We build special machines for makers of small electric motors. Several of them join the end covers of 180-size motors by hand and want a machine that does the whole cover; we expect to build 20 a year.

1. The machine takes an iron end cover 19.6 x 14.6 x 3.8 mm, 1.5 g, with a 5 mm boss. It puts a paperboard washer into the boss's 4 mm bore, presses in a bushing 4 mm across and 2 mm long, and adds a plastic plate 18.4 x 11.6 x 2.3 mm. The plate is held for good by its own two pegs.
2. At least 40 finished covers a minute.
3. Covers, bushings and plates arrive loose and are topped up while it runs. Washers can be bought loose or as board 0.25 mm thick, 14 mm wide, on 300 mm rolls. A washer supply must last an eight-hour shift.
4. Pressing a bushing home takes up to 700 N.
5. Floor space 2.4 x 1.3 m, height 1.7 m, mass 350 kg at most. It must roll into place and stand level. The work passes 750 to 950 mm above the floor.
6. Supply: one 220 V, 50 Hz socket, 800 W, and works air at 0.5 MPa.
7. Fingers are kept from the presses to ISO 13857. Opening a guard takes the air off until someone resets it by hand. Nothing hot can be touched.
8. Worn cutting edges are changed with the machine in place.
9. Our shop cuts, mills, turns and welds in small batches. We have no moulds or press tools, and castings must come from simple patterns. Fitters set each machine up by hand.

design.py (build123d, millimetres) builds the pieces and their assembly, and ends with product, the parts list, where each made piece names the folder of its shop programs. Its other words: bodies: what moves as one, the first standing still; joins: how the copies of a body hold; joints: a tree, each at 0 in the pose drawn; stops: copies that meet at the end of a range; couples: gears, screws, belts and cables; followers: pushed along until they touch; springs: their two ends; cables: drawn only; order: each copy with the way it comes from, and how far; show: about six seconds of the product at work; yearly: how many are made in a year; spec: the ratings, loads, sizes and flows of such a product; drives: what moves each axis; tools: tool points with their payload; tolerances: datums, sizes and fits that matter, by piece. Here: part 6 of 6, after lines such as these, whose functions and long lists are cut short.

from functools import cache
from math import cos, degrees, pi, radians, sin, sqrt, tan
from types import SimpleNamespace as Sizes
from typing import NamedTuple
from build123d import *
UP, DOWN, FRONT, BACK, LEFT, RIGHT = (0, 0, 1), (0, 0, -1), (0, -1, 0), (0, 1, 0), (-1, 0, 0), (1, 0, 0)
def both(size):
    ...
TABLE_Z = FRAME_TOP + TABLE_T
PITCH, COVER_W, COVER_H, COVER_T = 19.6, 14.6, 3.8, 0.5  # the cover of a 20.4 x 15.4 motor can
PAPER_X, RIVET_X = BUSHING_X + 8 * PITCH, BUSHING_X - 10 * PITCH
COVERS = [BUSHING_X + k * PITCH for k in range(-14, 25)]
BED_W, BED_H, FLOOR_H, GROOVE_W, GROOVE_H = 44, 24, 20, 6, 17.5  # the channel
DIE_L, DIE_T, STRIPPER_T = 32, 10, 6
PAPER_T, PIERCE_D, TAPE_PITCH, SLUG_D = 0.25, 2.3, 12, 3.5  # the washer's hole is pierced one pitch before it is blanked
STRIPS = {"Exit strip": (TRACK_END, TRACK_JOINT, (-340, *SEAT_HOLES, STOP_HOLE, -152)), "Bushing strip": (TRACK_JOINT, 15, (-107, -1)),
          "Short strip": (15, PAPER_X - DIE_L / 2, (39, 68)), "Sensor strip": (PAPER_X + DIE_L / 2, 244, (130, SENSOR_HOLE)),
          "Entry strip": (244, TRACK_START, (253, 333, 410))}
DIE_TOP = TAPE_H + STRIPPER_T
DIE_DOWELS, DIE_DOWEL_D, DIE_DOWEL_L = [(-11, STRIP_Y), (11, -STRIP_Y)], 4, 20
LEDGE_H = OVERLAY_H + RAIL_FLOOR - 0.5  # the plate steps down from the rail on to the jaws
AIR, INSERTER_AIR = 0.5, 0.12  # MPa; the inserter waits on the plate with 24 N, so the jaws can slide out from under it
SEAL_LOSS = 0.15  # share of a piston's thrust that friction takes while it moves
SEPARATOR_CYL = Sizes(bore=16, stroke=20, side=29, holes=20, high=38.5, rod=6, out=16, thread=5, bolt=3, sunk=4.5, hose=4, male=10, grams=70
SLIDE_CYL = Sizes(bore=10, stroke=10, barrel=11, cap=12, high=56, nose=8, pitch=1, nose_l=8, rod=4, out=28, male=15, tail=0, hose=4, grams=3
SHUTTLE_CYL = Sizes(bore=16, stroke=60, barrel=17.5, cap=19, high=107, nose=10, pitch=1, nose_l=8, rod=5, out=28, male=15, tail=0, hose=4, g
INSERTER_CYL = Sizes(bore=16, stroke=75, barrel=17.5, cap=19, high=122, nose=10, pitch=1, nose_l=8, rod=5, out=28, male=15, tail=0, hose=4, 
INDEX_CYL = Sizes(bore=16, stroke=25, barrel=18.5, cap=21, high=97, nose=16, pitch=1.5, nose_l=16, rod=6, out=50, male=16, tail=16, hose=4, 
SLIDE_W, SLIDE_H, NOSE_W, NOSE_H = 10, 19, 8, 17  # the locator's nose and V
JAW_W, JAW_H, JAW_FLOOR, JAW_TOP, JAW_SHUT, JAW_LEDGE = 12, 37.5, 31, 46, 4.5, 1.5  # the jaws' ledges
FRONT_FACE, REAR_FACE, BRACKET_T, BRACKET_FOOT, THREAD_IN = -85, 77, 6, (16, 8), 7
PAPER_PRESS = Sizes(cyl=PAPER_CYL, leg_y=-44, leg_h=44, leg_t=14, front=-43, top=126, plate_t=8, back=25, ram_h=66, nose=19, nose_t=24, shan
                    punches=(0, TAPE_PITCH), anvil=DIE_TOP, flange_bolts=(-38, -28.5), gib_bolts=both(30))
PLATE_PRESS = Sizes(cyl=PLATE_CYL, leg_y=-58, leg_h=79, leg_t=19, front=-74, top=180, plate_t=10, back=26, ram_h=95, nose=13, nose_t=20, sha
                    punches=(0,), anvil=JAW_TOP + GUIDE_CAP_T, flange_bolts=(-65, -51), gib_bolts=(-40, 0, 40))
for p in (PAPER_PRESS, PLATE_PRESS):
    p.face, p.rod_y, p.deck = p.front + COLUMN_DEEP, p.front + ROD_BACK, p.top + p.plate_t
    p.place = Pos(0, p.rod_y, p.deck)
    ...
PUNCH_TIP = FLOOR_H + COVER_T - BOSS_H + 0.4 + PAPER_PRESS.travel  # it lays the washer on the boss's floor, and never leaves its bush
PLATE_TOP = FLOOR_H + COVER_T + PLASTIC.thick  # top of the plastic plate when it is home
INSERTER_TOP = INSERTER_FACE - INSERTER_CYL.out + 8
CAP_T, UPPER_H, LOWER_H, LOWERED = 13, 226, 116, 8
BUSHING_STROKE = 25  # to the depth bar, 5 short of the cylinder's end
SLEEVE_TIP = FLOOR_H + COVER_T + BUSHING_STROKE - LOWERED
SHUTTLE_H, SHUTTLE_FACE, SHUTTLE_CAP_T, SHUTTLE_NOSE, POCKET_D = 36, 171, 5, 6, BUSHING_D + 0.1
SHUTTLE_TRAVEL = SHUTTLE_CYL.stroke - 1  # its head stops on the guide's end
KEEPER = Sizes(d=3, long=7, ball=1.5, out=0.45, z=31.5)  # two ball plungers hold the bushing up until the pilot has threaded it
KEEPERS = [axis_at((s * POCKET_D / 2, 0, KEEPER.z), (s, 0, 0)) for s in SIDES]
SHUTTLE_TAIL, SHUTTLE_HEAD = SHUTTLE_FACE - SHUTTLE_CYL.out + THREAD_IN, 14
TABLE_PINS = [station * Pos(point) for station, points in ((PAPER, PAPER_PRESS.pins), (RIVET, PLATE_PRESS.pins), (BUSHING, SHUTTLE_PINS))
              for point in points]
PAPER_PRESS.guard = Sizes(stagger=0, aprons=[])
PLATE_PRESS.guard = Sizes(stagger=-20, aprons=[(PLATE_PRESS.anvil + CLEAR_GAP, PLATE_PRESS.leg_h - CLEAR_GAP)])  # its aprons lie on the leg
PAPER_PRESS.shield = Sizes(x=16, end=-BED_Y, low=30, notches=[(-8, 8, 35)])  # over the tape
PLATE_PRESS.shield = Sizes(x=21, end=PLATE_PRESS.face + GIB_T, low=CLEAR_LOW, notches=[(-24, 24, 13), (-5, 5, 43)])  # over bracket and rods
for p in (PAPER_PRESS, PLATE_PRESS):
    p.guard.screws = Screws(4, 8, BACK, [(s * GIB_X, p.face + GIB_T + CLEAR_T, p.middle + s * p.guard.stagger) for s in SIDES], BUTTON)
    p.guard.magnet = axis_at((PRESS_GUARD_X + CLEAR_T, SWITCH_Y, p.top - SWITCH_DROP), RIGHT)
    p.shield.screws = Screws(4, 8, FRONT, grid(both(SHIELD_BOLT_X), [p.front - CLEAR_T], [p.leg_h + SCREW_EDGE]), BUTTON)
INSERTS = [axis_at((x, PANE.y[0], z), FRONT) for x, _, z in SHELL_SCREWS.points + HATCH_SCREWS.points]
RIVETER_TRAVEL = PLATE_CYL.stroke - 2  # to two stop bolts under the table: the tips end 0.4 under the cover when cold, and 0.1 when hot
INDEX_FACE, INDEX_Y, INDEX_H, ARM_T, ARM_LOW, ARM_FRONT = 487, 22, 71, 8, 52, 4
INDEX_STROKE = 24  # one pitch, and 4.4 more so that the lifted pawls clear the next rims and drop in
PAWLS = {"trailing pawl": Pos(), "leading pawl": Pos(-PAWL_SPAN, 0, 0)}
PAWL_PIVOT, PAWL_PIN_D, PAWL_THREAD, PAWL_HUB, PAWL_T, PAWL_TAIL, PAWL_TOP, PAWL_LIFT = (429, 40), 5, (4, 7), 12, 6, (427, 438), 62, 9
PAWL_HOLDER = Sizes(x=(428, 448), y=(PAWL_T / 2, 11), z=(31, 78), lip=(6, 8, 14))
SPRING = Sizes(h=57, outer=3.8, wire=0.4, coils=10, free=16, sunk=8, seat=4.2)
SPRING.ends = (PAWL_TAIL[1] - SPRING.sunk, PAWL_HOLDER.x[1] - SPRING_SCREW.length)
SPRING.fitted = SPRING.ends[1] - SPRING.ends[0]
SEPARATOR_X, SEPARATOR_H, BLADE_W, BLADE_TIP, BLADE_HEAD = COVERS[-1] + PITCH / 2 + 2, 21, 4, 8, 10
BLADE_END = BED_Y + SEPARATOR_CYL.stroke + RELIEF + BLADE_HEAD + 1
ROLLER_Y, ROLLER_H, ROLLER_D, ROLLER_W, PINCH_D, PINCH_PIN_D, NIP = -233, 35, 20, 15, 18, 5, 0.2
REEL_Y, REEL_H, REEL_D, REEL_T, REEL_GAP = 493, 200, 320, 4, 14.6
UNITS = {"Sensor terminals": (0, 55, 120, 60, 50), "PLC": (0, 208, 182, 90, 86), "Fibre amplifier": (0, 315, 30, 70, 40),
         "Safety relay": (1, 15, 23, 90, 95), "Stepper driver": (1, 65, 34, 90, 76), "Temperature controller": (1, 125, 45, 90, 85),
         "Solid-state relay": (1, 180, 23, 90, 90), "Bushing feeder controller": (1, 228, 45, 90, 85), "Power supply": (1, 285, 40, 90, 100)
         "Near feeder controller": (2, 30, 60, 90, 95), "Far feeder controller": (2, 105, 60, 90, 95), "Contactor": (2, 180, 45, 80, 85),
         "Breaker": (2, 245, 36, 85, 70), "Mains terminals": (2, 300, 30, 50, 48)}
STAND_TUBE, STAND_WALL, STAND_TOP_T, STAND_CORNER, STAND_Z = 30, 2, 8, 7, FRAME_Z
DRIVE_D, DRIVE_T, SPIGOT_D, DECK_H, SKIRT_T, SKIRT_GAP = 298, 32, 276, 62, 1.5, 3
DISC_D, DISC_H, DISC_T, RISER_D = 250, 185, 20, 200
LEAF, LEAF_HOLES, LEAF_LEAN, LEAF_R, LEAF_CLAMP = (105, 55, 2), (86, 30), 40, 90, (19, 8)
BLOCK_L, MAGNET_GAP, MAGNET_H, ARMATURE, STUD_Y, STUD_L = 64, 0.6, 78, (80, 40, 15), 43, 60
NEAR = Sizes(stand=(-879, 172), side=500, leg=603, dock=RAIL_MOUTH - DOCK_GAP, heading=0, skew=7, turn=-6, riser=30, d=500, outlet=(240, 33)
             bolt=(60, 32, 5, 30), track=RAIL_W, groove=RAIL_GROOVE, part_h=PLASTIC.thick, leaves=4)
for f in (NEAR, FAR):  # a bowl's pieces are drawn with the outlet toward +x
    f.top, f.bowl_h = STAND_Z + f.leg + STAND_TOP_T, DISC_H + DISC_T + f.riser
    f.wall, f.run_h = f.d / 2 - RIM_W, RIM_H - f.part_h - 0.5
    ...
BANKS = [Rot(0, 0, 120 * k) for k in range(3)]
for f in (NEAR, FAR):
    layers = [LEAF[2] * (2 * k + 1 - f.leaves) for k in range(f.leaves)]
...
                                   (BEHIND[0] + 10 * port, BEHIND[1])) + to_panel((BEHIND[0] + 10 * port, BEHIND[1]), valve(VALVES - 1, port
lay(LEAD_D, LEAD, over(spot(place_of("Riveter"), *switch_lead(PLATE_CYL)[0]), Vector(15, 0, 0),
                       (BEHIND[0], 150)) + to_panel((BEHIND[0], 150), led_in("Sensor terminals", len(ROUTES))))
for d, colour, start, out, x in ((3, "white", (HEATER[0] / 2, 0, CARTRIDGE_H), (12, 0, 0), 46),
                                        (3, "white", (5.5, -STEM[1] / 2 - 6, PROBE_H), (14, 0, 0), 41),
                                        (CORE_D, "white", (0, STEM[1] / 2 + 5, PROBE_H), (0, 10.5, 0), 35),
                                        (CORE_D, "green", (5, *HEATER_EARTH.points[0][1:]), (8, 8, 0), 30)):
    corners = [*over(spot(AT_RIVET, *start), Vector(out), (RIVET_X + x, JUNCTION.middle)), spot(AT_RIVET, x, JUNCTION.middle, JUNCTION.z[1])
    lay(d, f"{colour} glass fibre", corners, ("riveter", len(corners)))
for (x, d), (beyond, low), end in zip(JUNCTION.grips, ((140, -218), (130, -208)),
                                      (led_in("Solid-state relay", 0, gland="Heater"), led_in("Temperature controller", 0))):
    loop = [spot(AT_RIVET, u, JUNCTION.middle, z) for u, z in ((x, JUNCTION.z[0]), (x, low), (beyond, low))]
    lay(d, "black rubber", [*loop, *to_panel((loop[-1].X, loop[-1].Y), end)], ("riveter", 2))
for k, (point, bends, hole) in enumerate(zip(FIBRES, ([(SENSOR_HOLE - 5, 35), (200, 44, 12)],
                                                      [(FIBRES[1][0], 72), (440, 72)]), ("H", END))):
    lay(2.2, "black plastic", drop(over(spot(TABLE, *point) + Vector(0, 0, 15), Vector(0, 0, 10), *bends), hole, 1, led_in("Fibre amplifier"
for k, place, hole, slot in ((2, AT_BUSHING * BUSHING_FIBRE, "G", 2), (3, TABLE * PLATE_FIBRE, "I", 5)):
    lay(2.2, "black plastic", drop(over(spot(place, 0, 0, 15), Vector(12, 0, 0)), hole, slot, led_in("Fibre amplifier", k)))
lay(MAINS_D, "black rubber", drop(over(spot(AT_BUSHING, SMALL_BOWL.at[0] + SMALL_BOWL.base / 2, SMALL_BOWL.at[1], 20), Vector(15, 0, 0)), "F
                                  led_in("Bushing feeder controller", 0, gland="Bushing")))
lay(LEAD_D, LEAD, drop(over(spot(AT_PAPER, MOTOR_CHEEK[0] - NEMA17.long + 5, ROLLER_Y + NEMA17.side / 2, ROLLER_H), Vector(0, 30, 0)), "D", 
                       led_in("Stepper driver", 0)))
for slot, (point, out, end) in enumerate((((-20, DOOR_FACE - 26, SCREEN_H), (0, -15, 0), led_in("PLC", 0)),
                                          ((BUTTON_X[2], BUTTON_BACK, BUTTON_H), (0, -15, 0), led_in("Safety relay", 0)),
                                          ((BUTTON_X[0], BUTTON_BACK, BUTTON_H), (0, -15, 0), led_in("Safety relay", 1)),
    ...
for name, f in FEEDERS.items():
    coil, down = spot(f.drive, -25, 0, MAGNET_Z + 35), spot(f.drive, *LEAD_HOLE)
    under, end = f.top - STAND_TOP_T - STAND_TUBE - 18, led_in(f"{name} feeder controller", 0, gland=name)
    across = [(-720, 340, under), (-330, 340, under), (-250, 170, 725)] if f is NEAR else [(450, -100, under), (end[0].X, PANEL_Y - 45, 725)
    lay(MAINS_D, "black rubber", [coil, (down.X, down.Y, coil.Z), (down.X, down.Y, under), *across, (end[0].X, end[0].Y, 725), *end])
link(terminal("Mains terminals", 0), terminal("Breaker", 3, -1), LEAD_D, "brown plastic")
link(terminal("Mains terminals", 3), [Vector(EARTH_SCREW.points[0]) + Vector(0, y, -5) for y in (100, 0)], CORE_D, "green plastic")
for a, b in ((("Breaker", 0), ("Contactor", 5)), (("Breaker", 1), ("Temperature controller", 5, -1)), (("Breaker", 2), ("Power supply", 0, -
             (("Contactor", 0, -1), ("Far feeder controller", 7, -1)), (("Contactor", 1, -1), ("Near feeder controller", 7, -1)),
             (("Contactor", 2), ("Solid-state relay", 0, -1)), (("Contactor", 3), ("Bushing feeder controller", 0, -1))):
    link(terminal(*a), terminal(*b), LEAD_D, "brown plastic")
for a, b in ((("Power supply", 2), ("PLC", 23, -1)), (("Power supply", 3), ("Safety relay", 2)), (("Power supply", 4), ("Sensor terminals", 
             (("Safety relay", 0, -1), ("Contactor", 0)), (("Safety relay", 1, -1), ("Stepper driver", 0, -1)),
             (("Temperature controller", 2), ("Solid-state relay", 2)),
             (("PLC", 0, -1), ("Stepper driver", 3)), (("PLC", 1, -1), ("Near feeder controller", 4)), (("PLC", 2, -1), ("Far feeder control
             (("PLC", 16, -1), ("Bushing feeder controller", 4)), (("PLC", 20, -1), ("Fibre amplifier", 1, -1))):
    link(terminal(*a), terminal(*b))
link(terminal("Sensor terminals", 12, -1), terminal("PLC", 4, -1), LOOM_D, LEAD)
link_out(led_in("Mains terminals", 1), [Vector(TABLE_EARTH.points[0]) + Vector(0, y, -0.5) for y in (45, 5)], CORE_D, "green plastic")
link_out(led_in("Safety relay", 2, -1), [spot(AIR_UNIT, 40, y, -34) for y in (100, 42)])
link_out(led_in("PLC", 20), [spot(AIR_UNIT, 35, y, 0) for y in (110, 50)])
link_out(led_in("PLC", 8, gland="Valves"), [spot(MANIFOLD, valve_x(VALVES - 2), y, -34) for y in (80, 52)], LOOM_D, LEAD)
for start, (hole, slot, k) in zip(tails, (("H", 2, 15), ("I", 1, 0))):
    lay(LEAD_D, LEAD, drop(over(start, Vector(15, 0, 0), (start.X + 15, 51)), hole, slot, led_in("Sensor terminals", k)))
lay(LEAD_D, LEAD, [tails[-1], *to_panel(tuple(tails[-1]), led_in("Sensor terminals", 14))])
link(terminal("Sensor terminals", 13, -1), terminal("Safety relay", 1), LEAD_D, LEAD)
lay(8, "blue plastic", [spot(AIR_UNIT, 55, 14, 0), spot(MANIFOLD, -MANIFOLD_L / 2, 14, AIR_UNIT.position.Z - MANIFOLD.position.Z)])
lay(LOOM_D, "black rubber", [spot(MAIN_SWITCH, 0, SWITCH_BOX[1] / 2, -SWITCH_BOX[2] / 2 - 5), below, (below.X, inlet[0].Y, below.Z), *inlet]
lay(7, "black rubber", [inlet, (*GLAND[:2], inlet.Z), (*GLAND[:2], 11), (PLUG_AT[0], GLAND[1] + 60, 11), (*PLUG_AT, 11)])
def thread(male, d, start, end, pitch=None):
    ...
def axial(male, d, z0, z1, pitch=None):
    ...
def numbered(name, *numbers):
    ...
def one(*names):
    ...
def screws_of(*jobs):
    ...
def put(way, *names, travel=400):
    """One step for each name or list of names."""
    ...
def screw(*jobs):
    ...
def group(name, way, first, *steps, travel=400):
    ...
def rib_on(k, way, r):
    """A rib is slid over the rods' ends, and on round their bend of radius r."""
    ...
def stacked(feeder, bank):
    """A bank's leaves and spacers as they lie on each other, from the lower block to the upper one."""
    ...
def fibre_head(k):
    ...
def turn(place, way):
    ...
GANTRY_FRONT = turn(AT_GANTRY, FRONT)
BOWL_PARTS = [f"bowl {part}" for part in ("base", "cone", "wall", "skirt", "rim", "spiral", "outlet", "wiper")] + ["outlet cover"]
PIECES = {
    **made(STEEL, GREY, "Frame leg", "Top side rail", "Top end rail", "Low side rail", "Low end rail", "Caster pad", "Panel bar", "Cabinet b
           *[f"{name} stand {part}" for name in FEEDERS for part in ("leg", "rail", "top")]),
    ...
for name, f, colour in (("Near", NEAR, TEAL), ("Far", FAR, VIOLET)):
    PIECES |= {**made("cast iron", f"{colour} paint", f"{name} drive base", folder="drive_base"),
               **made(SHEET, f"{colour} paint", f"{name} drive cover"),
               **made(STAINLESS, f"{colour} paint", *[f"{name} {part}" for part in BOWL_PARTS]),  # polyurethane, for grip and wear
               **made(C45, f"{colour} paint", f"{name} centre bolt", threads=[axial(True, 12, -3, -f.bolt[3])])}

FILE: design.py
for piece, d, y, z, deep in (("Locator", SLIDE_CYL.rod, -slide_end(FRONT_FACE), SLIDE_H, 9),
                             ("Front jaw", SLIDE_CYL.rod, -slide_end(FRONT_FACE), JAW_H, 9),
                             ("Rear jaw", SLIDE_CYL.rod, -slide_end(REAR_FACE), JAW_H, 9),
                             ("Shuttle", SHUTTLE_CYL.rod, SHUTTLE_TAIL, SHUTTLE_H, -8.6)):
    PIECES[piece]["threads"] = [thread(False, d, (0, y, z), (0, y + deep, z))]
PIECES["Separator blade"]["threads"] = [thread(False, SEPARATOR_CYL.thread, *[(SEPARATOR_X, BLADE_END - deep, SEPARATOR_H) for deep in (0, 8.4)])]
PIECES["Inserter pin"]["threads"] = [axial(False, INSERTER_CYL.rod, INSERTER_TOP, INSERTER_TOP - 10)]
PIECES["Carriage"]["threads"] = [thread(False, INDEX_CYL.rod, *[(PAWL_HOLDER.x[1] - deep, INDEX_Y, INDEX_H) for deep in (0, 13)])]
for name, f in FEEDERS.items():
    x, y, _ = spot(f.drive, *LEAD_HOLE) - Vector(f.stand)
    PIECES[f"{name} stand top"]["threads"] = [thread(False, 16, (x, y, 0), (x, y, -STAND_TOP_T), 1.5)]
    PIECES[f"{name} drive base"]["threads"] = [thread(False, 8, (0, y, DECK_H), (0, y, DECK_H - 17)) for y in both(STUD_Y)]
PIECES["Top disc"]["threads"] = [axial(False, 12, DISC_H, DISC_H + DISC_T)]
PIECES["Bowl riser"]["threads"] = [axial(False, 12, DISC_H + DISC_T, NEAR.bowl_h)]

BODIES = {"frame": one("Top plate"),
          "separator": one("Separator blade") + ["Thin nut M5-3"],
          "index": one("Runner block", "Carriage", "Stop dog", "Thin nut M6") + screws_of("carriage", "stop dog", "pawl holders", "pawl springs")
          + [copy for part in ("holder", "pivot", "stop pin", "spring") for copy in numbered(f"Pawl {part}", len(PAWLS))],
          **{pawl: [f"Feed pawl-{k}"] for k, pawl in enumerate(PAWLS, 1)}, "covers": numbered("Iron cover", len(COVERS)),
          "paper ram": one("Paper ram", "Paper punch", "Pierce punch", "Knob") + ["Thin nut M5-5"] + screws_of("Paper punch", "backing", "Paper stop"),
          "shuttle": one("Shuttle", "Thin nut M5"),
          "bushing slide": one("Long knob", "Upper beam", "Lower beam", "Pilot holder", "Bushing punch", "Depth bar",
                               "Depth shim") + numbered("Pillar", 2) + numbered("Guide bush", 4) + numbered("Wiper", 2)
          + screws_of("upper beam", "lower beam", "holder", "pilot cylinder", "bushing punch", "depth bar") + parts_of("Pilot")[::2],
          "pilot": one("Pilot rod", "Pilot needle"),
          "plate ram": one("Plate ram", "Plate punch") + ["Knob-2", "Thin nut M5-6", "Grease nipple-3"] + screws_of("Plate punch", "Plate stop"),
          "inserter": ["Inserter pin-1", "Thin nut M5-2"],
          "riveter": one("Lift beam", "Insulator", "Heater block", "Cartridge heater", "Thermocouple",
                         "Thermal cut-out") + ["Knob-3", "Earth lug-2"] + numbered("Lift bush", 2) + numbered("Rivet tip", 2)
          + one("Heater terminals") + numbered("Flanged sleeve", 4) + numbered("Thin nut M6", 2, 3)
          + screws_of("insulator", "heater", "cartridge", "heater earth", "heater terminals", "riveter stops"),
          **{body: [slide, f"Thin nut M4-{k + 1}"]
             for k, (body, slide) in enumerate(zip(SLIDES, numbered("Locator", 3) + one("Front jaw", "Rear jaw")))},
          "tape roller": one("Tape roller", "Stepper shaft", "Bearing inner ring") + screws_of("roller"), "pinch roller": one("Pinch roller"),
          "reel": one("Reel hub", "Paper roll") + numbered("Reel disc", 2) + screws_of("reel")}
JOINTS, DRIVES = [], []
SPRINGS = [{"copy": f"Pawl spring-{k}", "from": [pawl, list(spot(place, SPRING.ends[0], 0, SPRING.h))],
            "to": ["index", list(spot(place, SPRING.ends[1], 0, SPRING.h))]} for k, (pawl, place) in enumerate(zip(PAWLS, AT_PAWLS), 1)]
SPEEDS = {"separator": 130, "index": 100, "paper ram": 130, "shuttle": 250, "bushing slide": 125, "pilot": 150, "plate ram": 250, "inserter": 400,
          "riveter": 250}
TRAVELS = {"Index": INDEX_STROKE, "Bushing": BUSHING_STROKE, "Paper": PAPER_PRESS.travel, "Plate": PLATE_PRESS.travel, "Riveter": RIVETER_TRAVEL,
           "Shuttle": SHUTTLE_TRAVEL}  # to their stops
for cylinder, (c, place, on, moves) in CYLINDERS.items():
    barrel, rod, *_ = parts_of(cylinder)
    BODIES[moves].append(rod)
    start = -LOWERED * (cylinder == "Bushing")
    JOINTS.append({"name": moves, "type": "slide", "on": on, "moves": moves, "at": list(rod_end(cylinder).position),
                   "axis": [round(v) for v in turn(place, DOWN)],
                   "range": [start, start + TRAVELS.get(cylinder, c.stroke)]})
    thrust = (INSERTER_AIR if cylinder == "Inserter" else AIR) * pi / 4 * c.bore**2
    DRIVES.append({"joint": moves, "by": [barrel, rod], "rated": int((1 - SEAL_LOSS) * thrust), "peak": int(thrust),
                   "speed": SPEEDS.get(moves, 100), "brake": False})
JOINTS += [{"name": pawl, "type": "hinge", "on": "index", "moves": pawl, "at": list(spot(place, *by_pivot(0))), "axis": BACK, "range": [0, PAWL_LIFT]}
           for pawl, place in zip(PAWLS, AT_PAWLS)]
JOINTS += [{"name": "covers", "type": "slide", "on": "frame", "moves": "covers", "at": [0, 0, TABLE_Z + FLOOR_H], "axis": LEFT, "range": [0, PITCH],
            "holds_by": "load", "after": dict.fromkeys(PAWLS, PAWL_LIFT)},
           {"name": "tape roller", "type": "hinge", "on": "frame", "moves": "tape roller", "at": list(AT_ROLLER.position), "axis": RIGHT},
           {"name": "pinch roller", "type": "hinge", "on": "frame", "moves": "pinch roller", "at": list(AT_PINCH.position), "axis": RIGHT},
           {"name": "reel", "type": "hinge", "on": "frame", "moves": "reel", "at": list(AT_REEL.position), "axis": RIGHT,
            "holds_by": one("Washer M10", "Reel hub")}]
DRIVES.append({"joint": "tape roller", "by": one("Stepper motor", "Stepper shaft"), "rated": 0.4, "peak": 0.5, "speed": 400, "brake": False})
FOLLOWERS = []
for k, place in enumerate(AT_BUSHING * keeper for keeper in KEEPERS):
    keeper, ball = f"keeper {k + 1}", f"Plunger ball-{k + 1}"
    BODIES[keeper] = [ball]
    JOINTS.append({"name": keeper, "type": "slide", "on": "frame", "moves": keeper, "at": list(place.position),
                   "axis": [round(v) for v in turn(place, UP)], "range": [0, KEEPER.out]})
    FOLLOWERS.append({"joint": keeper, "between": [ball, "Bushing punch-1"], "toward": -1})
# A magnet pulls once in each cycle of its controller, which is set just under the 60 to 70 Hz that its feeder rings at.
TWIST = 0.2  # degrees each way at most; the bowl has no pivot, but twists and lifts 0.26 on all three banks of leaves
for n, (name, f) in enumerate(FEEDERS.items()):
    bowl = f"{name.lower()} bowl"
    BODIES[bowl] = ([f"{name} {part}-1" for part in (*BOWL_PARTS, "centre bolt")] + [f"{part}-{n + 1}" for part in ("Bowl hub", "Top disc", "Armature")]
                    + [f"Spring {part}-{6 * n + k}" for part in ("block", "clamp") for k in (2, 4, 6)] + spacers_of(name, 1, 3, 5)
                    + screws_of(f"{name} armature", f"{name} upper blocks", f"{name} upper leaves", f"{name} tooling")
                    + (one("Bowl riser") + screws_of("riser") if f.riser else []))
    JOINTS.append({"name": bowl, "type": "hinge", "on": "frame", "moves": bowl, "at": list(spot(f.place, 0, 0, DISC_H)), "axis": UP,
                   "range": [-TWIST, TWIST], "flexes": leaves_of(name, 0)[0]})
    SPRINGS += [{"copy": f"Leaf spring-{k}",
                 **{end: [body, list(spot(place, 0, 0, s * LEAF[0] / 2))] for end, body, s in (("from", "frame", -1), ("to", bowl, 1))}}
                for k, (feeder, _, place) in enumerate(LEAVES, 1) if feeder == name]
    DRIVES.append({"joint": bowl, "by": [f"Feeder magnet-{n + 1}", f"Armature-{n + 1}"], "rated": 10, "peak": 15, "speed": 63, "brake": False})

# All screws, knobs and rod ends are set with medium thread lock; those in the heater block with one for 230 C, those of the clear guards with a nylon patch.
JOINS = [[f"{rail}-{k + 1}", f"Frame leg-{leg}", "weld"] for level in ("Top", "Low")
         for rail, ends in ((f"{level} side rail", ((1, 2), (4, 3))), (f"{level} end rail", ((1, 4), (2, 3))))
         for k, legs in enumerate(ends) for leg in legs]  # MIG fillet and butt welds
JOINS += [[f"Caster pad-{k}", f"Frame leg-{k}", "weld"] for k in range(1, 5)] + [["Panel-1", other, "weld"]
                                                                                 for other in ("Low side rail-2", "Top end rail-2",
                                                                                               *numbered("Panel bar", 2))]
for n, name in enumerate(FEEDERS):
    JOINS += [[f"{name} stand rail-{k + 1}", f"{name} stand leg-{(k + end) % 4 + 1}", "weld"] for k in range(8) for end in (0, 1)]
    JOINS += [[f"Caster pad-{4 * n + k + 4}", f"{name} stand leg-{k}", "weld"] for k in range(1, 5)] + [[f"{name} stand top-1", rail, "weld"]
                                                                                                    for rail in numbered(f"{name} stand rail", 5, 8)]

JOINS += [["Chute hood-1", other, "weld"]
          for other in one("Chute foot", "Chute liner", "Chute slide")] + [["Mast-1", flange, "weld"] for flange in numbered("Mast flange", 2)]  # TIG
JOINS += [["Control box-1", bar, "weld"] for bar in numbered("Box bar", 2)] + [["Cabinet-1", bar, "weld"] for bar in numbered("Cabinet bar", 2)]
BOWL_SEAMS = [("base", "cone"), ("base", "wall"), ("wall", "spiral"), ("wall", "rim"), ("rim", "skirt"), ("wall", "outlet"), ("skirt", "outlet")]
JOINS += [[*one(f"{name} bowl {a}", f"{name} bowl {b}"), "weld"] for name in FEEDERS for a, b in BOWL_SEAMS]  # TIG stitches, dressed flush on the track
JOINS += [[f"Bowl hub-{k}", f"{name} bowl base-1", "weld"] for k, name in enumerate(FEEDERS, 1)]
RODS = [copy for kind in ENTRY_RODS for copy in numbered(f"Entry rail {kind} rod", 2)]
JOINS += [[rod, collar, "weld"] for rod in RODS
          for collar in one("Entry rail foot") + numbered("Entry rail rib", len(RIBS))]  # TIG tacks from outside, round a gauge strip
JOINS += [[rod, "Entry rail stay-1", "weld"] for rod in RODS[1::2]]
JOINS += [[dowel, "Top plate-1", "press"] for dowel in numbered("Bed dowel", 4)] + [[dowel, "Stripper-1", "press"]
                                                                                    for dowel in numbered("Die dowel", 2)]
JOINS += [[f"Guide bush-{k + 1}", f"{'Lower' if k // 2 else 'Upper'} beam-1", "press"]
          for k in range(4)] + [[bush, "Lift beam-1", "press"] for bush in numbered("Lift bush", 2)]
JOINS += [[tip, "Heater block-1", "press"] for tip in numbered("Rivet tip", 2)] + [[f"Guide post-{k}", f"Post base-{3 - k}", "clamp"] for k in (1, 2)]
JOINS += [[*one(a, b), "press"]
          for a, b in (("Pinch pin", "Bearing cheek"), ("Bearing outer ring", "Bearing cheek"),
                       ("Bearing inner ring", "Tape roller"), ("Paper punch bush", "Stripper"), ("Pierce punch bush", "Stripper"),
                       ("Hold-down pin", "Front cheek"), ("Entry grommet", "Cabinet"))]
JOINS += [[f"Pawl stop pin-{k}", f"Pawl holder-{k}", "press"] for k in (1, 2)]
PINNED = one("Top plate") * len(TABLE_PINS) + [f"{name} {side} leg-1" for name in PRESSES for side in ("left", "right")]
JOINS += [[f"Station dowel-{k + 1}", piece, "press"] for k, piece in enumerate(PINNED)]  # m6 in H7
JOINS += [[f"Grease nipple-{k + 1}", piece, "press"] for k, piece in enumerate(one("Paper column", "Paper column", "Plate ram"))]
JOINS += [[*one("Magazine tube", "Shuttle cap"), "rests"], [*one("Pilot needle", "Pilot rod"), "glue"], [*one("Depth shim", "Depth bar"), "glue"]]  # anaerobic retaining compound
JOINS += [[grommet, "Top plate-1", "press"] for grommet in numbered("Table grommet", len(USED_HOLES)) + one("Mast grommet")]
JOINS += [[insert, "Gantry guard pane-1", "press"] for insert in numbered("Pane insert", len(INSERTS))]  # pressed in hot
JOINS += [["Mast grommet-2", "Mast-1", "press"], ["Edge trim-1", "Panel-1", "glue"]]
JOINS += [[f"{unit}-1", f"Top-hat rail-{row + 1}", "snap"] for unit, (row, *_) in UNITS.items()] + [[*one("Touch panel", "Door"), "snap"]]

ORDER = [{"put": ["Frame leg-1"]}]
ORDER += put(RIGHT, one("Top side rail", "Low side rail"), "Frame leg-2")
ORDER += put(BACK, numbered("Top end rail", 2) + numbered("Low end rail", 2), ["Frame leg-3", "Frame leg-4"], ["Top side rail-2", "Low side rail-2"])
ORDER += put(DOWN, numbered("Caster pad", 4)) + put(UP, "Panel-1", travel=800) + put(BACK, numbered("Panel bar", 2))
ORDER += put(DOWN, numbered("Caster", 4)) + screw("casters")
ORDER += put(UP, "Top plate-1") + screw("table", "panel") + put(UP, numbered("Bed dowel", 4), numbered("Station dowel", len(TABLE_PINS)))
ORDER += put(DOWN, numbered("Table grommet", len(USED_HOLES)) + ["Mast grommet-1", "Earth lug-3"], travel=25) + screw("table earth")
ORDER += put(BACK, "Edge trim-1", travel=20)
ORDER += put(DOWN, numbered("Hanger", 2), travel=150) + screw("hangers")
ORDER += group("heater", UP, "Heater block-1", put(UP, numbered("Rivet tip", 2)), put(RIGHT, "Cartridge heater-1"), screw("cartridge"),
               put(BACK, "Thermocouple-1", "Earth lug-2"), put(FRONT, "Thermal cut-out-1"),
               screw("heater earth"), put(DOWN, "Insulator-1", numbered("Flanged sleeve", 2)), screw("heater"))[:1]
ORDER += group("riveter", DOWN, parts_of("Riveter"), put(UP, "Knob-3", "Riveter shelf-1"), screw("riveter cylinder"), put(FRONT, "Lift beam-1"),
               put(UP, numbered("Lift bush", 2), "@heater", numbered("Flanged sleeve", 3, 4)), screw("insulator"),
               put(UP, numbered("Thin nut M6", 2, 3)), screw("riveter stops"), put(BACK, "Heater terminals-1"), screw("heater terminals"),
               put(FRONT, "Front guard-1"), put(BACK, "Rear guard-1"), screw("guard"), travel=250) + screw("shelf")
ORDER += put(UP, "Exit bed-1", "Main bed-1") + screw("beds") + put(UP, "Track lug-1") + screw("lug")
ORDER += put(UP, numbered("Slide guide", 4), numbered("Locator", 3))
ORDER += put(UP, numbered("Iron cover", len(COVERS))[::2], numbered("Iron cover", len(COVERS))[1::2], "Paper die-1")
ORDER += group("stripper", UP, "Stripper-1", put(UP, numbered("Die dowel", 2), one("Paper punch bush", "Pierce punch bush")))
ORDER += put(UP, *[numbered(strip, 2) for strip in STRIPS])
ORDER += screw("strips", "die") + put(UP, numbered("Jaw guide", 2), one("Front jaw", "Rear jaw"), numbered("Guide cap", 4)) + screw("guides")
ORDER += put(UP, one("Sensor bridge", "Plate stop")) + screw("sensor bridge", "plate stop") + fibre_head(1) + fibre_head(4)
ORDER += put(UP, numbered("Slide bracket", 2) + numbered("Jaw bracket", 2) + one("Shuttle bracket")) + screw("brackets")
ORDER += group("shuttle guide", UP, "Shuttle guide-1", *[put(way, [f"Ball plunger-{k}", f"Plunger ball-{k}"]) for k, way in ((1, LEFT), (2, RIGHT))])
ORDER += put(UP, "Shuttle-1", "Shuttle cap-1") + screw("shuttle") + put(UP, "Magazine tube-1") + fibre_head(3)
# a rod's lock nut is wider than the bracket's thread: it is held against the slide, and the rod is screwed through it
for cylinder, nut in [*[(f"Slide-{k}", f"Thin nut M4-{k}") for k in range(1, 6)], ("Shuttle", "Thin nut M5-1")]:
    way = turn(place_of(cylinder), UP)
    ORDER += put(way, nut, travel=5) + put(way, parts_of(cylinder), travel=60)
ORDER += group("index stop", FRONT, "Stop block-1", fibre_head(2), put(LEFT, "Thin nut M5-4", travel=10), screw("stop"))[:1]
ORDER += group("index unit", UP, "Index wall-1", put(FRONT, one("Profile rail", "Runner block")), screw("profile rail")[:1],
               [screw("profile rail")[1] | {"aside": {"Runner block-1": [-33, 0, 0]}}], put(FRONT, "Carriage-1"), screw("carriage"),
               put(FRONT, numbered("Pawl holder", 2)), screw("pawl holders"),
               put(FRONT, *[numbered(piece, 2) for piece in ("Pawl stop pin", "Feed pawl", "Pawl pivot")]),
               put(RIGHT, numbered("Pawl spring", 2), travel=25), put(RIGHT, screws_of("pawl springs"), travel=25),
               put(RIGHT, "Cylinder arm-1"), screw("arm"), put(FRONT, "@index stop"), screw("stop block"),
               put(UP, "Stop dog-1"), screw("stop dog"), put(RIGHT, "Thin nut M6-1", travel=5), put(RIGHT, parts_of("Index"))) + screw("wall")
ORDER += group("separator", BACK, parts_of("Separator"), put(FRONT, "Thin nut M5-3", "Separator blade-1")) + screw("separator")
ORDER += group("entry rail", RIGHT, RODS, *[rib_on(k, LEFT, ENTRY.low_r) for k, s in reversed(list(enumerate(RIBS))) if s < STAY_AT],
               *[rib_on(k, RIGHT, -ENTRY.top_r) for k, s in enumerate(RIBS) if s > STAY_AT], put(LEFT, "Entry rail foot-1"), put(BACK, "Entry rail stay-1"))
ORDER += screw("entry")
TOOLING = {"Paper": put(UP, one("Paper punch", "Pierce punch")) + screw("backing"), "Plate": put(DOWN, "Plate punch-1") + put(BACK, "Grease nipple-3")}
for n, name in enumerate(PRESSES):
    dowels = numbered("Station dowel", len(TABLE_PINS) + 2 * n + 1, len(TABLE_PINS) + 2 * n + 2)
    ORDER += put(UP, one(f"{name} left leg", f"{name} right leg")) + screw(f"{name} legs") + put(UP, dowels)
    ORDER += group(f"{name} column", UP, f"{name} column-1", put(FRONT, f"{name} press shield-1"), screw(f"{name} shield")) + screw(f"{name} column")
    ORDER += group(f"{name} ram", UP, f"{name} ram-1", put(DOWN, f"Thin nut M5-{n + 5}"), screw(f"{name} stop"), TOOLING[name], screw(f"{name} punch"),
                   put(BACK, f"Knob-{n + 1}"))
    ORDER += put(BACK, numbered(f"{name} gib", 2)) + screw(f"{name} gibs")
    ORDER += put(UP, one(f"{name} left gusset", f"{name} right gusset")) + screw(f"{name} gussets")
    ORDER += put(UP, f"{name} head plate-1") + screw(f"{name} head")
    ORDER += put(UP, parts_of(name)) + screw(f"{name} cylinder")  # its rod is screwed down on to the knob
ORDER += put(FRONT, numbered("Grease nipple", 2), travel=20) + put(RIGHT, numbered("Guard switch", 2), numbered("Thin nut M12", 2), travel=60)
ORDER += group("inserter", UP, parts_of("Inserter"), put(DOWN, "Inserter mount-1", "Thin nut M5-2", "Inserter pin-1")) + screw("inserter mount")
for k, clamp in enumerate(screw("post clamps")):
    ORDER += group(f"post {k + 1}", UP, f"Post base-{k + 1}", put(UP, f"Guide post-{2 - k}"), [clamp])
ORDER += screw("post bases") + put(UP, "Bushing feeder-1") + screw("bushing feeder")
ORDER += group("pilot", UP, parts_of("Pilot"), put(DOWN, "Pilot rod-1", "Pilot needle-1"), put(UP, "Pilot holder-1"), screw("pilot cylinder"))[:1]
ORDER += group("bushing press", UP, "Bridge-1", put(UP, parts_of("Bushing")), screw("bushing cylinder"), put(DOWN, "Long knob-1"),
               put(UP, numbered("Post cap", 2)), screw("post caps"))[:1]
ORDER += group("upper beam", UP, "Upper beam-1", put(UP, numbered("Guide bush", 2)), put(DOWN, numbered("Pillar", 2)), screw("upper beam"))[:1]
ORDER += group("depth stop", UP, "Depth bar-1", put(UP, "Depth shim-1"))[:1]
ORDER += group("lower beam", UP, "Lower beam-1", put(UP, numbered("Guide bush", 3, 4) + numbered("Wiper", 2)), put(DOWN, "Bushing punch-1"),
               screw("bushing punch"), put(GANTRY_FRONT, "@depth stop"), screw("depth bar"))[:1]
ORDER += group("pane", UP, "Gantry guard pane-1", put(GANTRY_FRONT, numbered("Pane insert", len(INSERTS))))[:1]
ORDER += group("gantry", UP, "@bushing press", put(GANTRY_FRONT, "@upper beam", "@pilot"), screw("holder"), put(DOWN, "@lower beam"),
               screw("lower beam"), put(inward(GANTRY_FRONT), numbered("Pane spacer", 2), "@pane"), screw("pane"),
               put(GANTRY_FRONT, "Gantry guard shell-1"), screw("shell"))
ORDER += screw("posts")
ORDER += group("plate rail", LEFT, "Rail floor-1", put(FRONT, "Rail runner-2", "Front cheek-1"), put(BACK, "Rail runner-1", "Rear cheek-1"),
               screw("cheeks"), put(BACK, "Hold-down pin-1"), put(DOWN, "Rail seat-1"), screw("rail"), put(DOWN, "Drag spring-1"), screw("drag spring"))
ORDER += screw("rail seat")
ORDER += group("hatch switch", UP, "Guard switch-3", put(UP, "Thin nut M12-3"), travel=60) + put(DOWN, "Thin nut M12-4", travel=30)
for k, (guard, way, job) in enumerate((("Paper press guard", BACK, "Paper guard"), ("Plate press guard", BACK, "Plate guard"),
                                       ("Gantry guard hatch", UP, "hatch")), 1):
    out = turn(INTERLOCKS[k - 1][0], UP)
    ORDER += group(job, way, f"{guard}-1", put(out, f"Guard magnet-{k}"), put(inward(out), f"Lock nut M4-{k}", travel=15), travel=80) + screw(job)
ORDER += group("chute", LEFT, "Chute foot-1", put(UP, "Chute hood-1"), put(LEFT, "Chute liner-1", "Chute slide-1")) + screw("chute")
ORDER += put(UP, numbered("Tape guide", 2), numbered("Tape cap", 2)) + screw("tape guides")
ORDER += group("tape rollers", UP, "Motor cheek-1", put(LEFT, one("Stepper motor", "Stepper shaft")), screw("motor"), put(RIGHT, "Tape roller-1"),
               screw("roller"),
               put(RIGHT, one("Bearing inner ring", "Bearing outer ring"), "Bearing cheek-1"), put(UP, "Pinch roller-1"), put(RIGHT, "Pinch pin-1"),
               put(DOWN, "Roller base-1"), screw("roller cheeks")) + screw("roller base")
ORDER += put(UP, "Reel arm-1") + screw("reel arm") + put(RIGHT, "Reel upright-1") + screw("upright") + put(RIGHT, "Reel axle-1") + screw("axle")
ORDER += group("reel", RIGHT, "Reel hub-1", put(LEFT, "Reel disc-1"), put(RIGHT, "Paper roll-1", "Reel disc-2"), screw("reel"))
ORDER += put(RIGHT, *one("Washer M10", "Wave washer M10", "Lock nut M10"))
ORDER += group("mast", UP, "Mast-1", put(DOWN, "Mast flange-1"), put(UP, "Mast flange-2")) + screw("mast")
ORDER += group("box", UP, "Control box-1", put(BACK, numbered("Box bar", 2))) + screw("box") + put(UP, "Mast grommet-2",
                                                                                                   travel=25) + put(UP, numbered("Nut M6", 3), travel=15)
ORDER += put(BACK, "Fan-1") + put(FRONT, "Fan grille-1") + screw("fan")
ORDER += put(BACK, numbered("Nut M4", 4)) + put(UP, "Beacon-1") + put(DOWN, "Ring nut-4", travel=25)
ORDER += group("door", BACK, "Door-1", put(BACK, one("Touch panel", "Stop button") + numbered("Push button", 2)), put(FRONT, numbered("Ring nut", 3)))
ORDER += screw("door")
ORDER += group("cabinet", BACK, "Cabinet-1", put(BACK, numbered("Cabinet bar", 2)), put(UP, "Entry grommet-1", numbered("Cable gland", 4, len(GLANDS))),
               put(DOWN, numbered("Thin nut M16", 2, len(GLAND_NUTS)), travel=30))
ORDER += group("switchgear", BACK, "Mounting plate-1", put(BACK, numbered("Top-hat rail", 3)), screw("rails"), put(BACK, one(*UNITS), "Earth lug-1"),
               screw("earth")) + screw("mounting plate")
ORDER += group("valves", BACK, "Valve plate-1", put(BACK, one("Valve manifold", "Air unit", "Main switch")),
               screw("manifold", "air unit", "main switch")) + screw("valve plate")
ORDER += put(UP, "Cable gland-1", travel=30) + put(DOWN, "Thin nut M16-1", travel=30) + put(BACK, "Cabinet door-1") + screw("cabinet door")
ORDER += put(UP, "Mains plug-1")
for n, (name, f) in enumerate(FEEDERS.items()):
    rails, legs, casters = numbered(f"{name} stand rail", 8), numbered(f"{name} stand leg", 4), (4 * n + 5, 4 * n + 8)
    lower, upper = ([f"Spring block-{6 * n + k}" for k in ks] for ks in ((1, 3, 5), (2, 4, 6)))
    ORDER += group(f"{name} top disc", UP, f"Top disc-{n + 1}", put(DOWN, upper + [f"Armature-{n + 1}"]),
                   screw(f"{name} upper blocks", f"{name} armature"))[:1]
    leaves = []
    for k, bank in enumerate(BANKS):
        way = turn(f.drive * bank, RIGHT)
        leaves += put(way, *stacked(name, k), numbered("Spring clamp", 6 * n + 2 * k + 1, 6 * n + 2 * k + 2))
    ORDER += group(f"{name} drive", UP, f"{name} drive base-1", put(DOWN, numbered("Rubber buffer", 3 * n + 1, 3 * n + 3)), put(UP, lower),
                   screw(f"{name} lower blocks"),
                   put(UP, numbered("Magnet stud", 2 * n + 1, 2 * n + 2), numbered("Nut M8", 4 * n + 1, 4 * n + 2), f"Feeder magnet-{n + 1}",
                       numbered("Nut M8", 4 * n + 3, 4 * n + 4), f"@{name} top disc"),
                   leaves, screw(f"{name} lower leaves", f"{name} upper leaves"), put(UP, "Bowl riser-1") + screw("riser") if f.riser else [],
                   put(UP, f"{name} drive cover-1"), screw(f"{name} cover"))[:1]
    welded = [f"{name} bowl {part}-1" for part in ("cone", "wall", "spiral", "outlet", "rim")]
    ORDER += group(f"{name} bowl", UP, f"{name} bowl base-1", put(UP, f"Bowl hub-{n + 1}", *welded), put(DOWN, f"{name} bowl skirt-1"),
                   put(UP, one(f"{name} outlet cover", f"{name} bowl wiper")), screw(f"{name} tooling"))[:1]
    ORDER += group(f"{name} feeder", (LEFT, RIGHT)[n], legs[0], put(RIGHT, rails[::4], legs[1]), put(BACK, rails[1::2], legs[2:], rails[2::4]),
                   put(UP, f"{name} stand top-1"),
                   put(DOWN, numbered("Caster pad", *casters), numbered("Caster", *casters)), screw(f"{name} casters"),
                   put(DOWN, f"Cable gland-{n + 2}", travel=20), put(UP, f"@{name} drive"), screw(f"{name} buffers"),
                   put(UP, f"@{name} bowl", f"{name} centre bolt-1"), travel=1200)

LOCATORS, JAWS, BOWLS = SLIDES[:3], SLIDES[3:], ["near bowl", "far bowl"]
STROKES = {joint["name"]: joint["range"] for joint in JOINTS if joint["type"] == "slide"}


def ahead(*joints):
    return {joint: STROKES[joint][1] for joint in joints}


def back(*joints):
    return {joint: STROKES[joint][0] for joint in joints}


# The queue's weight brings the next cover in while the pawls are forward; the shut separator then backs the row while they ride back over it.
FEED = 360 * TAPE_PITCH / (pi * ROLLER_D)
PICK = INSERTER_CYL.stroke - (LEDGE_H - FLOOR_H - COVER_T)  # here it rests on the plate; the jaws open once the cover is located, and it goes on down
CYCLE = [(0.5, ahead("separator", *JAWS) | back("bushing slide")),
         (0.9, ahead("index", "covers", "shuttle") | {"inserter": PICK, "tape roller": FEED, "reel": -FEED * ROLLER_D / (REEL_D - 20)}),
         (0.4, ahead(*LOCATORS) | back("separator")),
         (0.3, ahead("pilot") | back(*JAWS)),
         (0.8, ahead("separator", "paper ram", "bushing slide", "inserter", "plate ram")),
         (0.6, ahead("riveter") | back("pilot")),
         (0.4, {"index": INDEX_STROKE / 2} | dict.fromkeys(PAWLS, PAWL_LIFT)),
         (0.9, back("index", "riveter", "paper ram", "plate ram") | {"bushing slide": 0}),
         (0.5, ahead(*JAWS) | back(*LOCATORS) | dict.fromkeys(PAWLS, 0)),
         (0.9, back("inserter", "shuttle"))]

product = {
    "name": "Four-in-one micro motor end cover assembly machine",
    "yearly": 20,
    "pieces": PIECES,
    "bodies": BODIES,
    "joins": JOINS,
    "joints": JOINTS,
    "drives": DRIVES,
    "tools": [{"on": f"{piece}-1", "at": list(spot(place, 0, 0, h)), "payload_kg": 0.005}
              for piece, place, h in (("Paper punch", AT_PAPER, PUNCH_TIP), ("Bushing punch", AT_BUSHING, SLEEVE_TIP),
                                      ("Plate punch", AT_RIVET, PLATE_TOP + PLATE_PRESS.travel))],
    "stops": [{"joint": "index", "at": INDEX_STROKE, "between": one("Stop dog") + screws_of("stop")},
              {"joint": "bushing slide", "at": BUSHING_STROKE - LOWERED, "between": one("Depth bar", "Bushing strip")},
              {"joint": "paper ram", "at": PAPER_PRESS.travel, "between": screws_of("Paper stop") + one("Stripper")},
              {"joint": "plate ram", "at": PLATE_PRESS.travel, "between": screws_of("Plate stop") + ["Guide cap-3"]},
              {"joint": "riveter", "at": RIVETER_TRAVEL, "between": screws_of("riveter stops")[:1] + one("Top plate")},
              {"joint": "shuttle", "at": SHUTTLE_TRAVEL, "between": one("Shuttle", "Shuttle guide")},
              *[{"joint": pawl, "at": at, "between": [f"Feed pawl-{k}", f"Pawl stop pin-{k}"]} for k, pawl in enumerate(PAWLS, 1) for at in (0, PAWL_LIFT)]],
    "couples": [{"follows": "pinch roller", "drive": "tape roller", "friction": True, "between": one("Pinch roller", "Tape roller")}],
    "followers": FOLLOWERS,
    "springs": SPRINGS,
    "cables": CABLES,
    "order": ORDER,
    "show": [{"move": move | dict.fromkeys(BOWLS, TWIST * (-1) ** k * (k < len(CYCLE) - 1)), "seconds": seconds}
             for k, (seconds, move) in enumerate(CYCLE)],
    # the beds and the shuttle guide are lined up and screwed down, and their dowel holes are then reamed from under the table
    "tolerances": {"together": [["Top plate", piece] for piece in ("Main bed", "Exit bed", "Shuttle guide")],
                   **{piece: {"features": [{"at": [x0 + x, y, z], "position": zone} for x, y in DIE_DOWELS + seats]}
                      for piece, x0, z, zone, seats in (("Main bed", PAPER_X, BED_H - 3, 0.02, []), ("Paper die", 0, BED_H + DIE_T / 2, 0.01, []),
                                                        ("Stripper", 0, DIE_TOP - 3, 0.02, [(0, y) for y in PAPER_PRESS.punches]))}},
    "spec": {"grams": 278000,
             "volts": 220, "watts": 800, "hot": {"Cartridge heater-1": 220}},
}
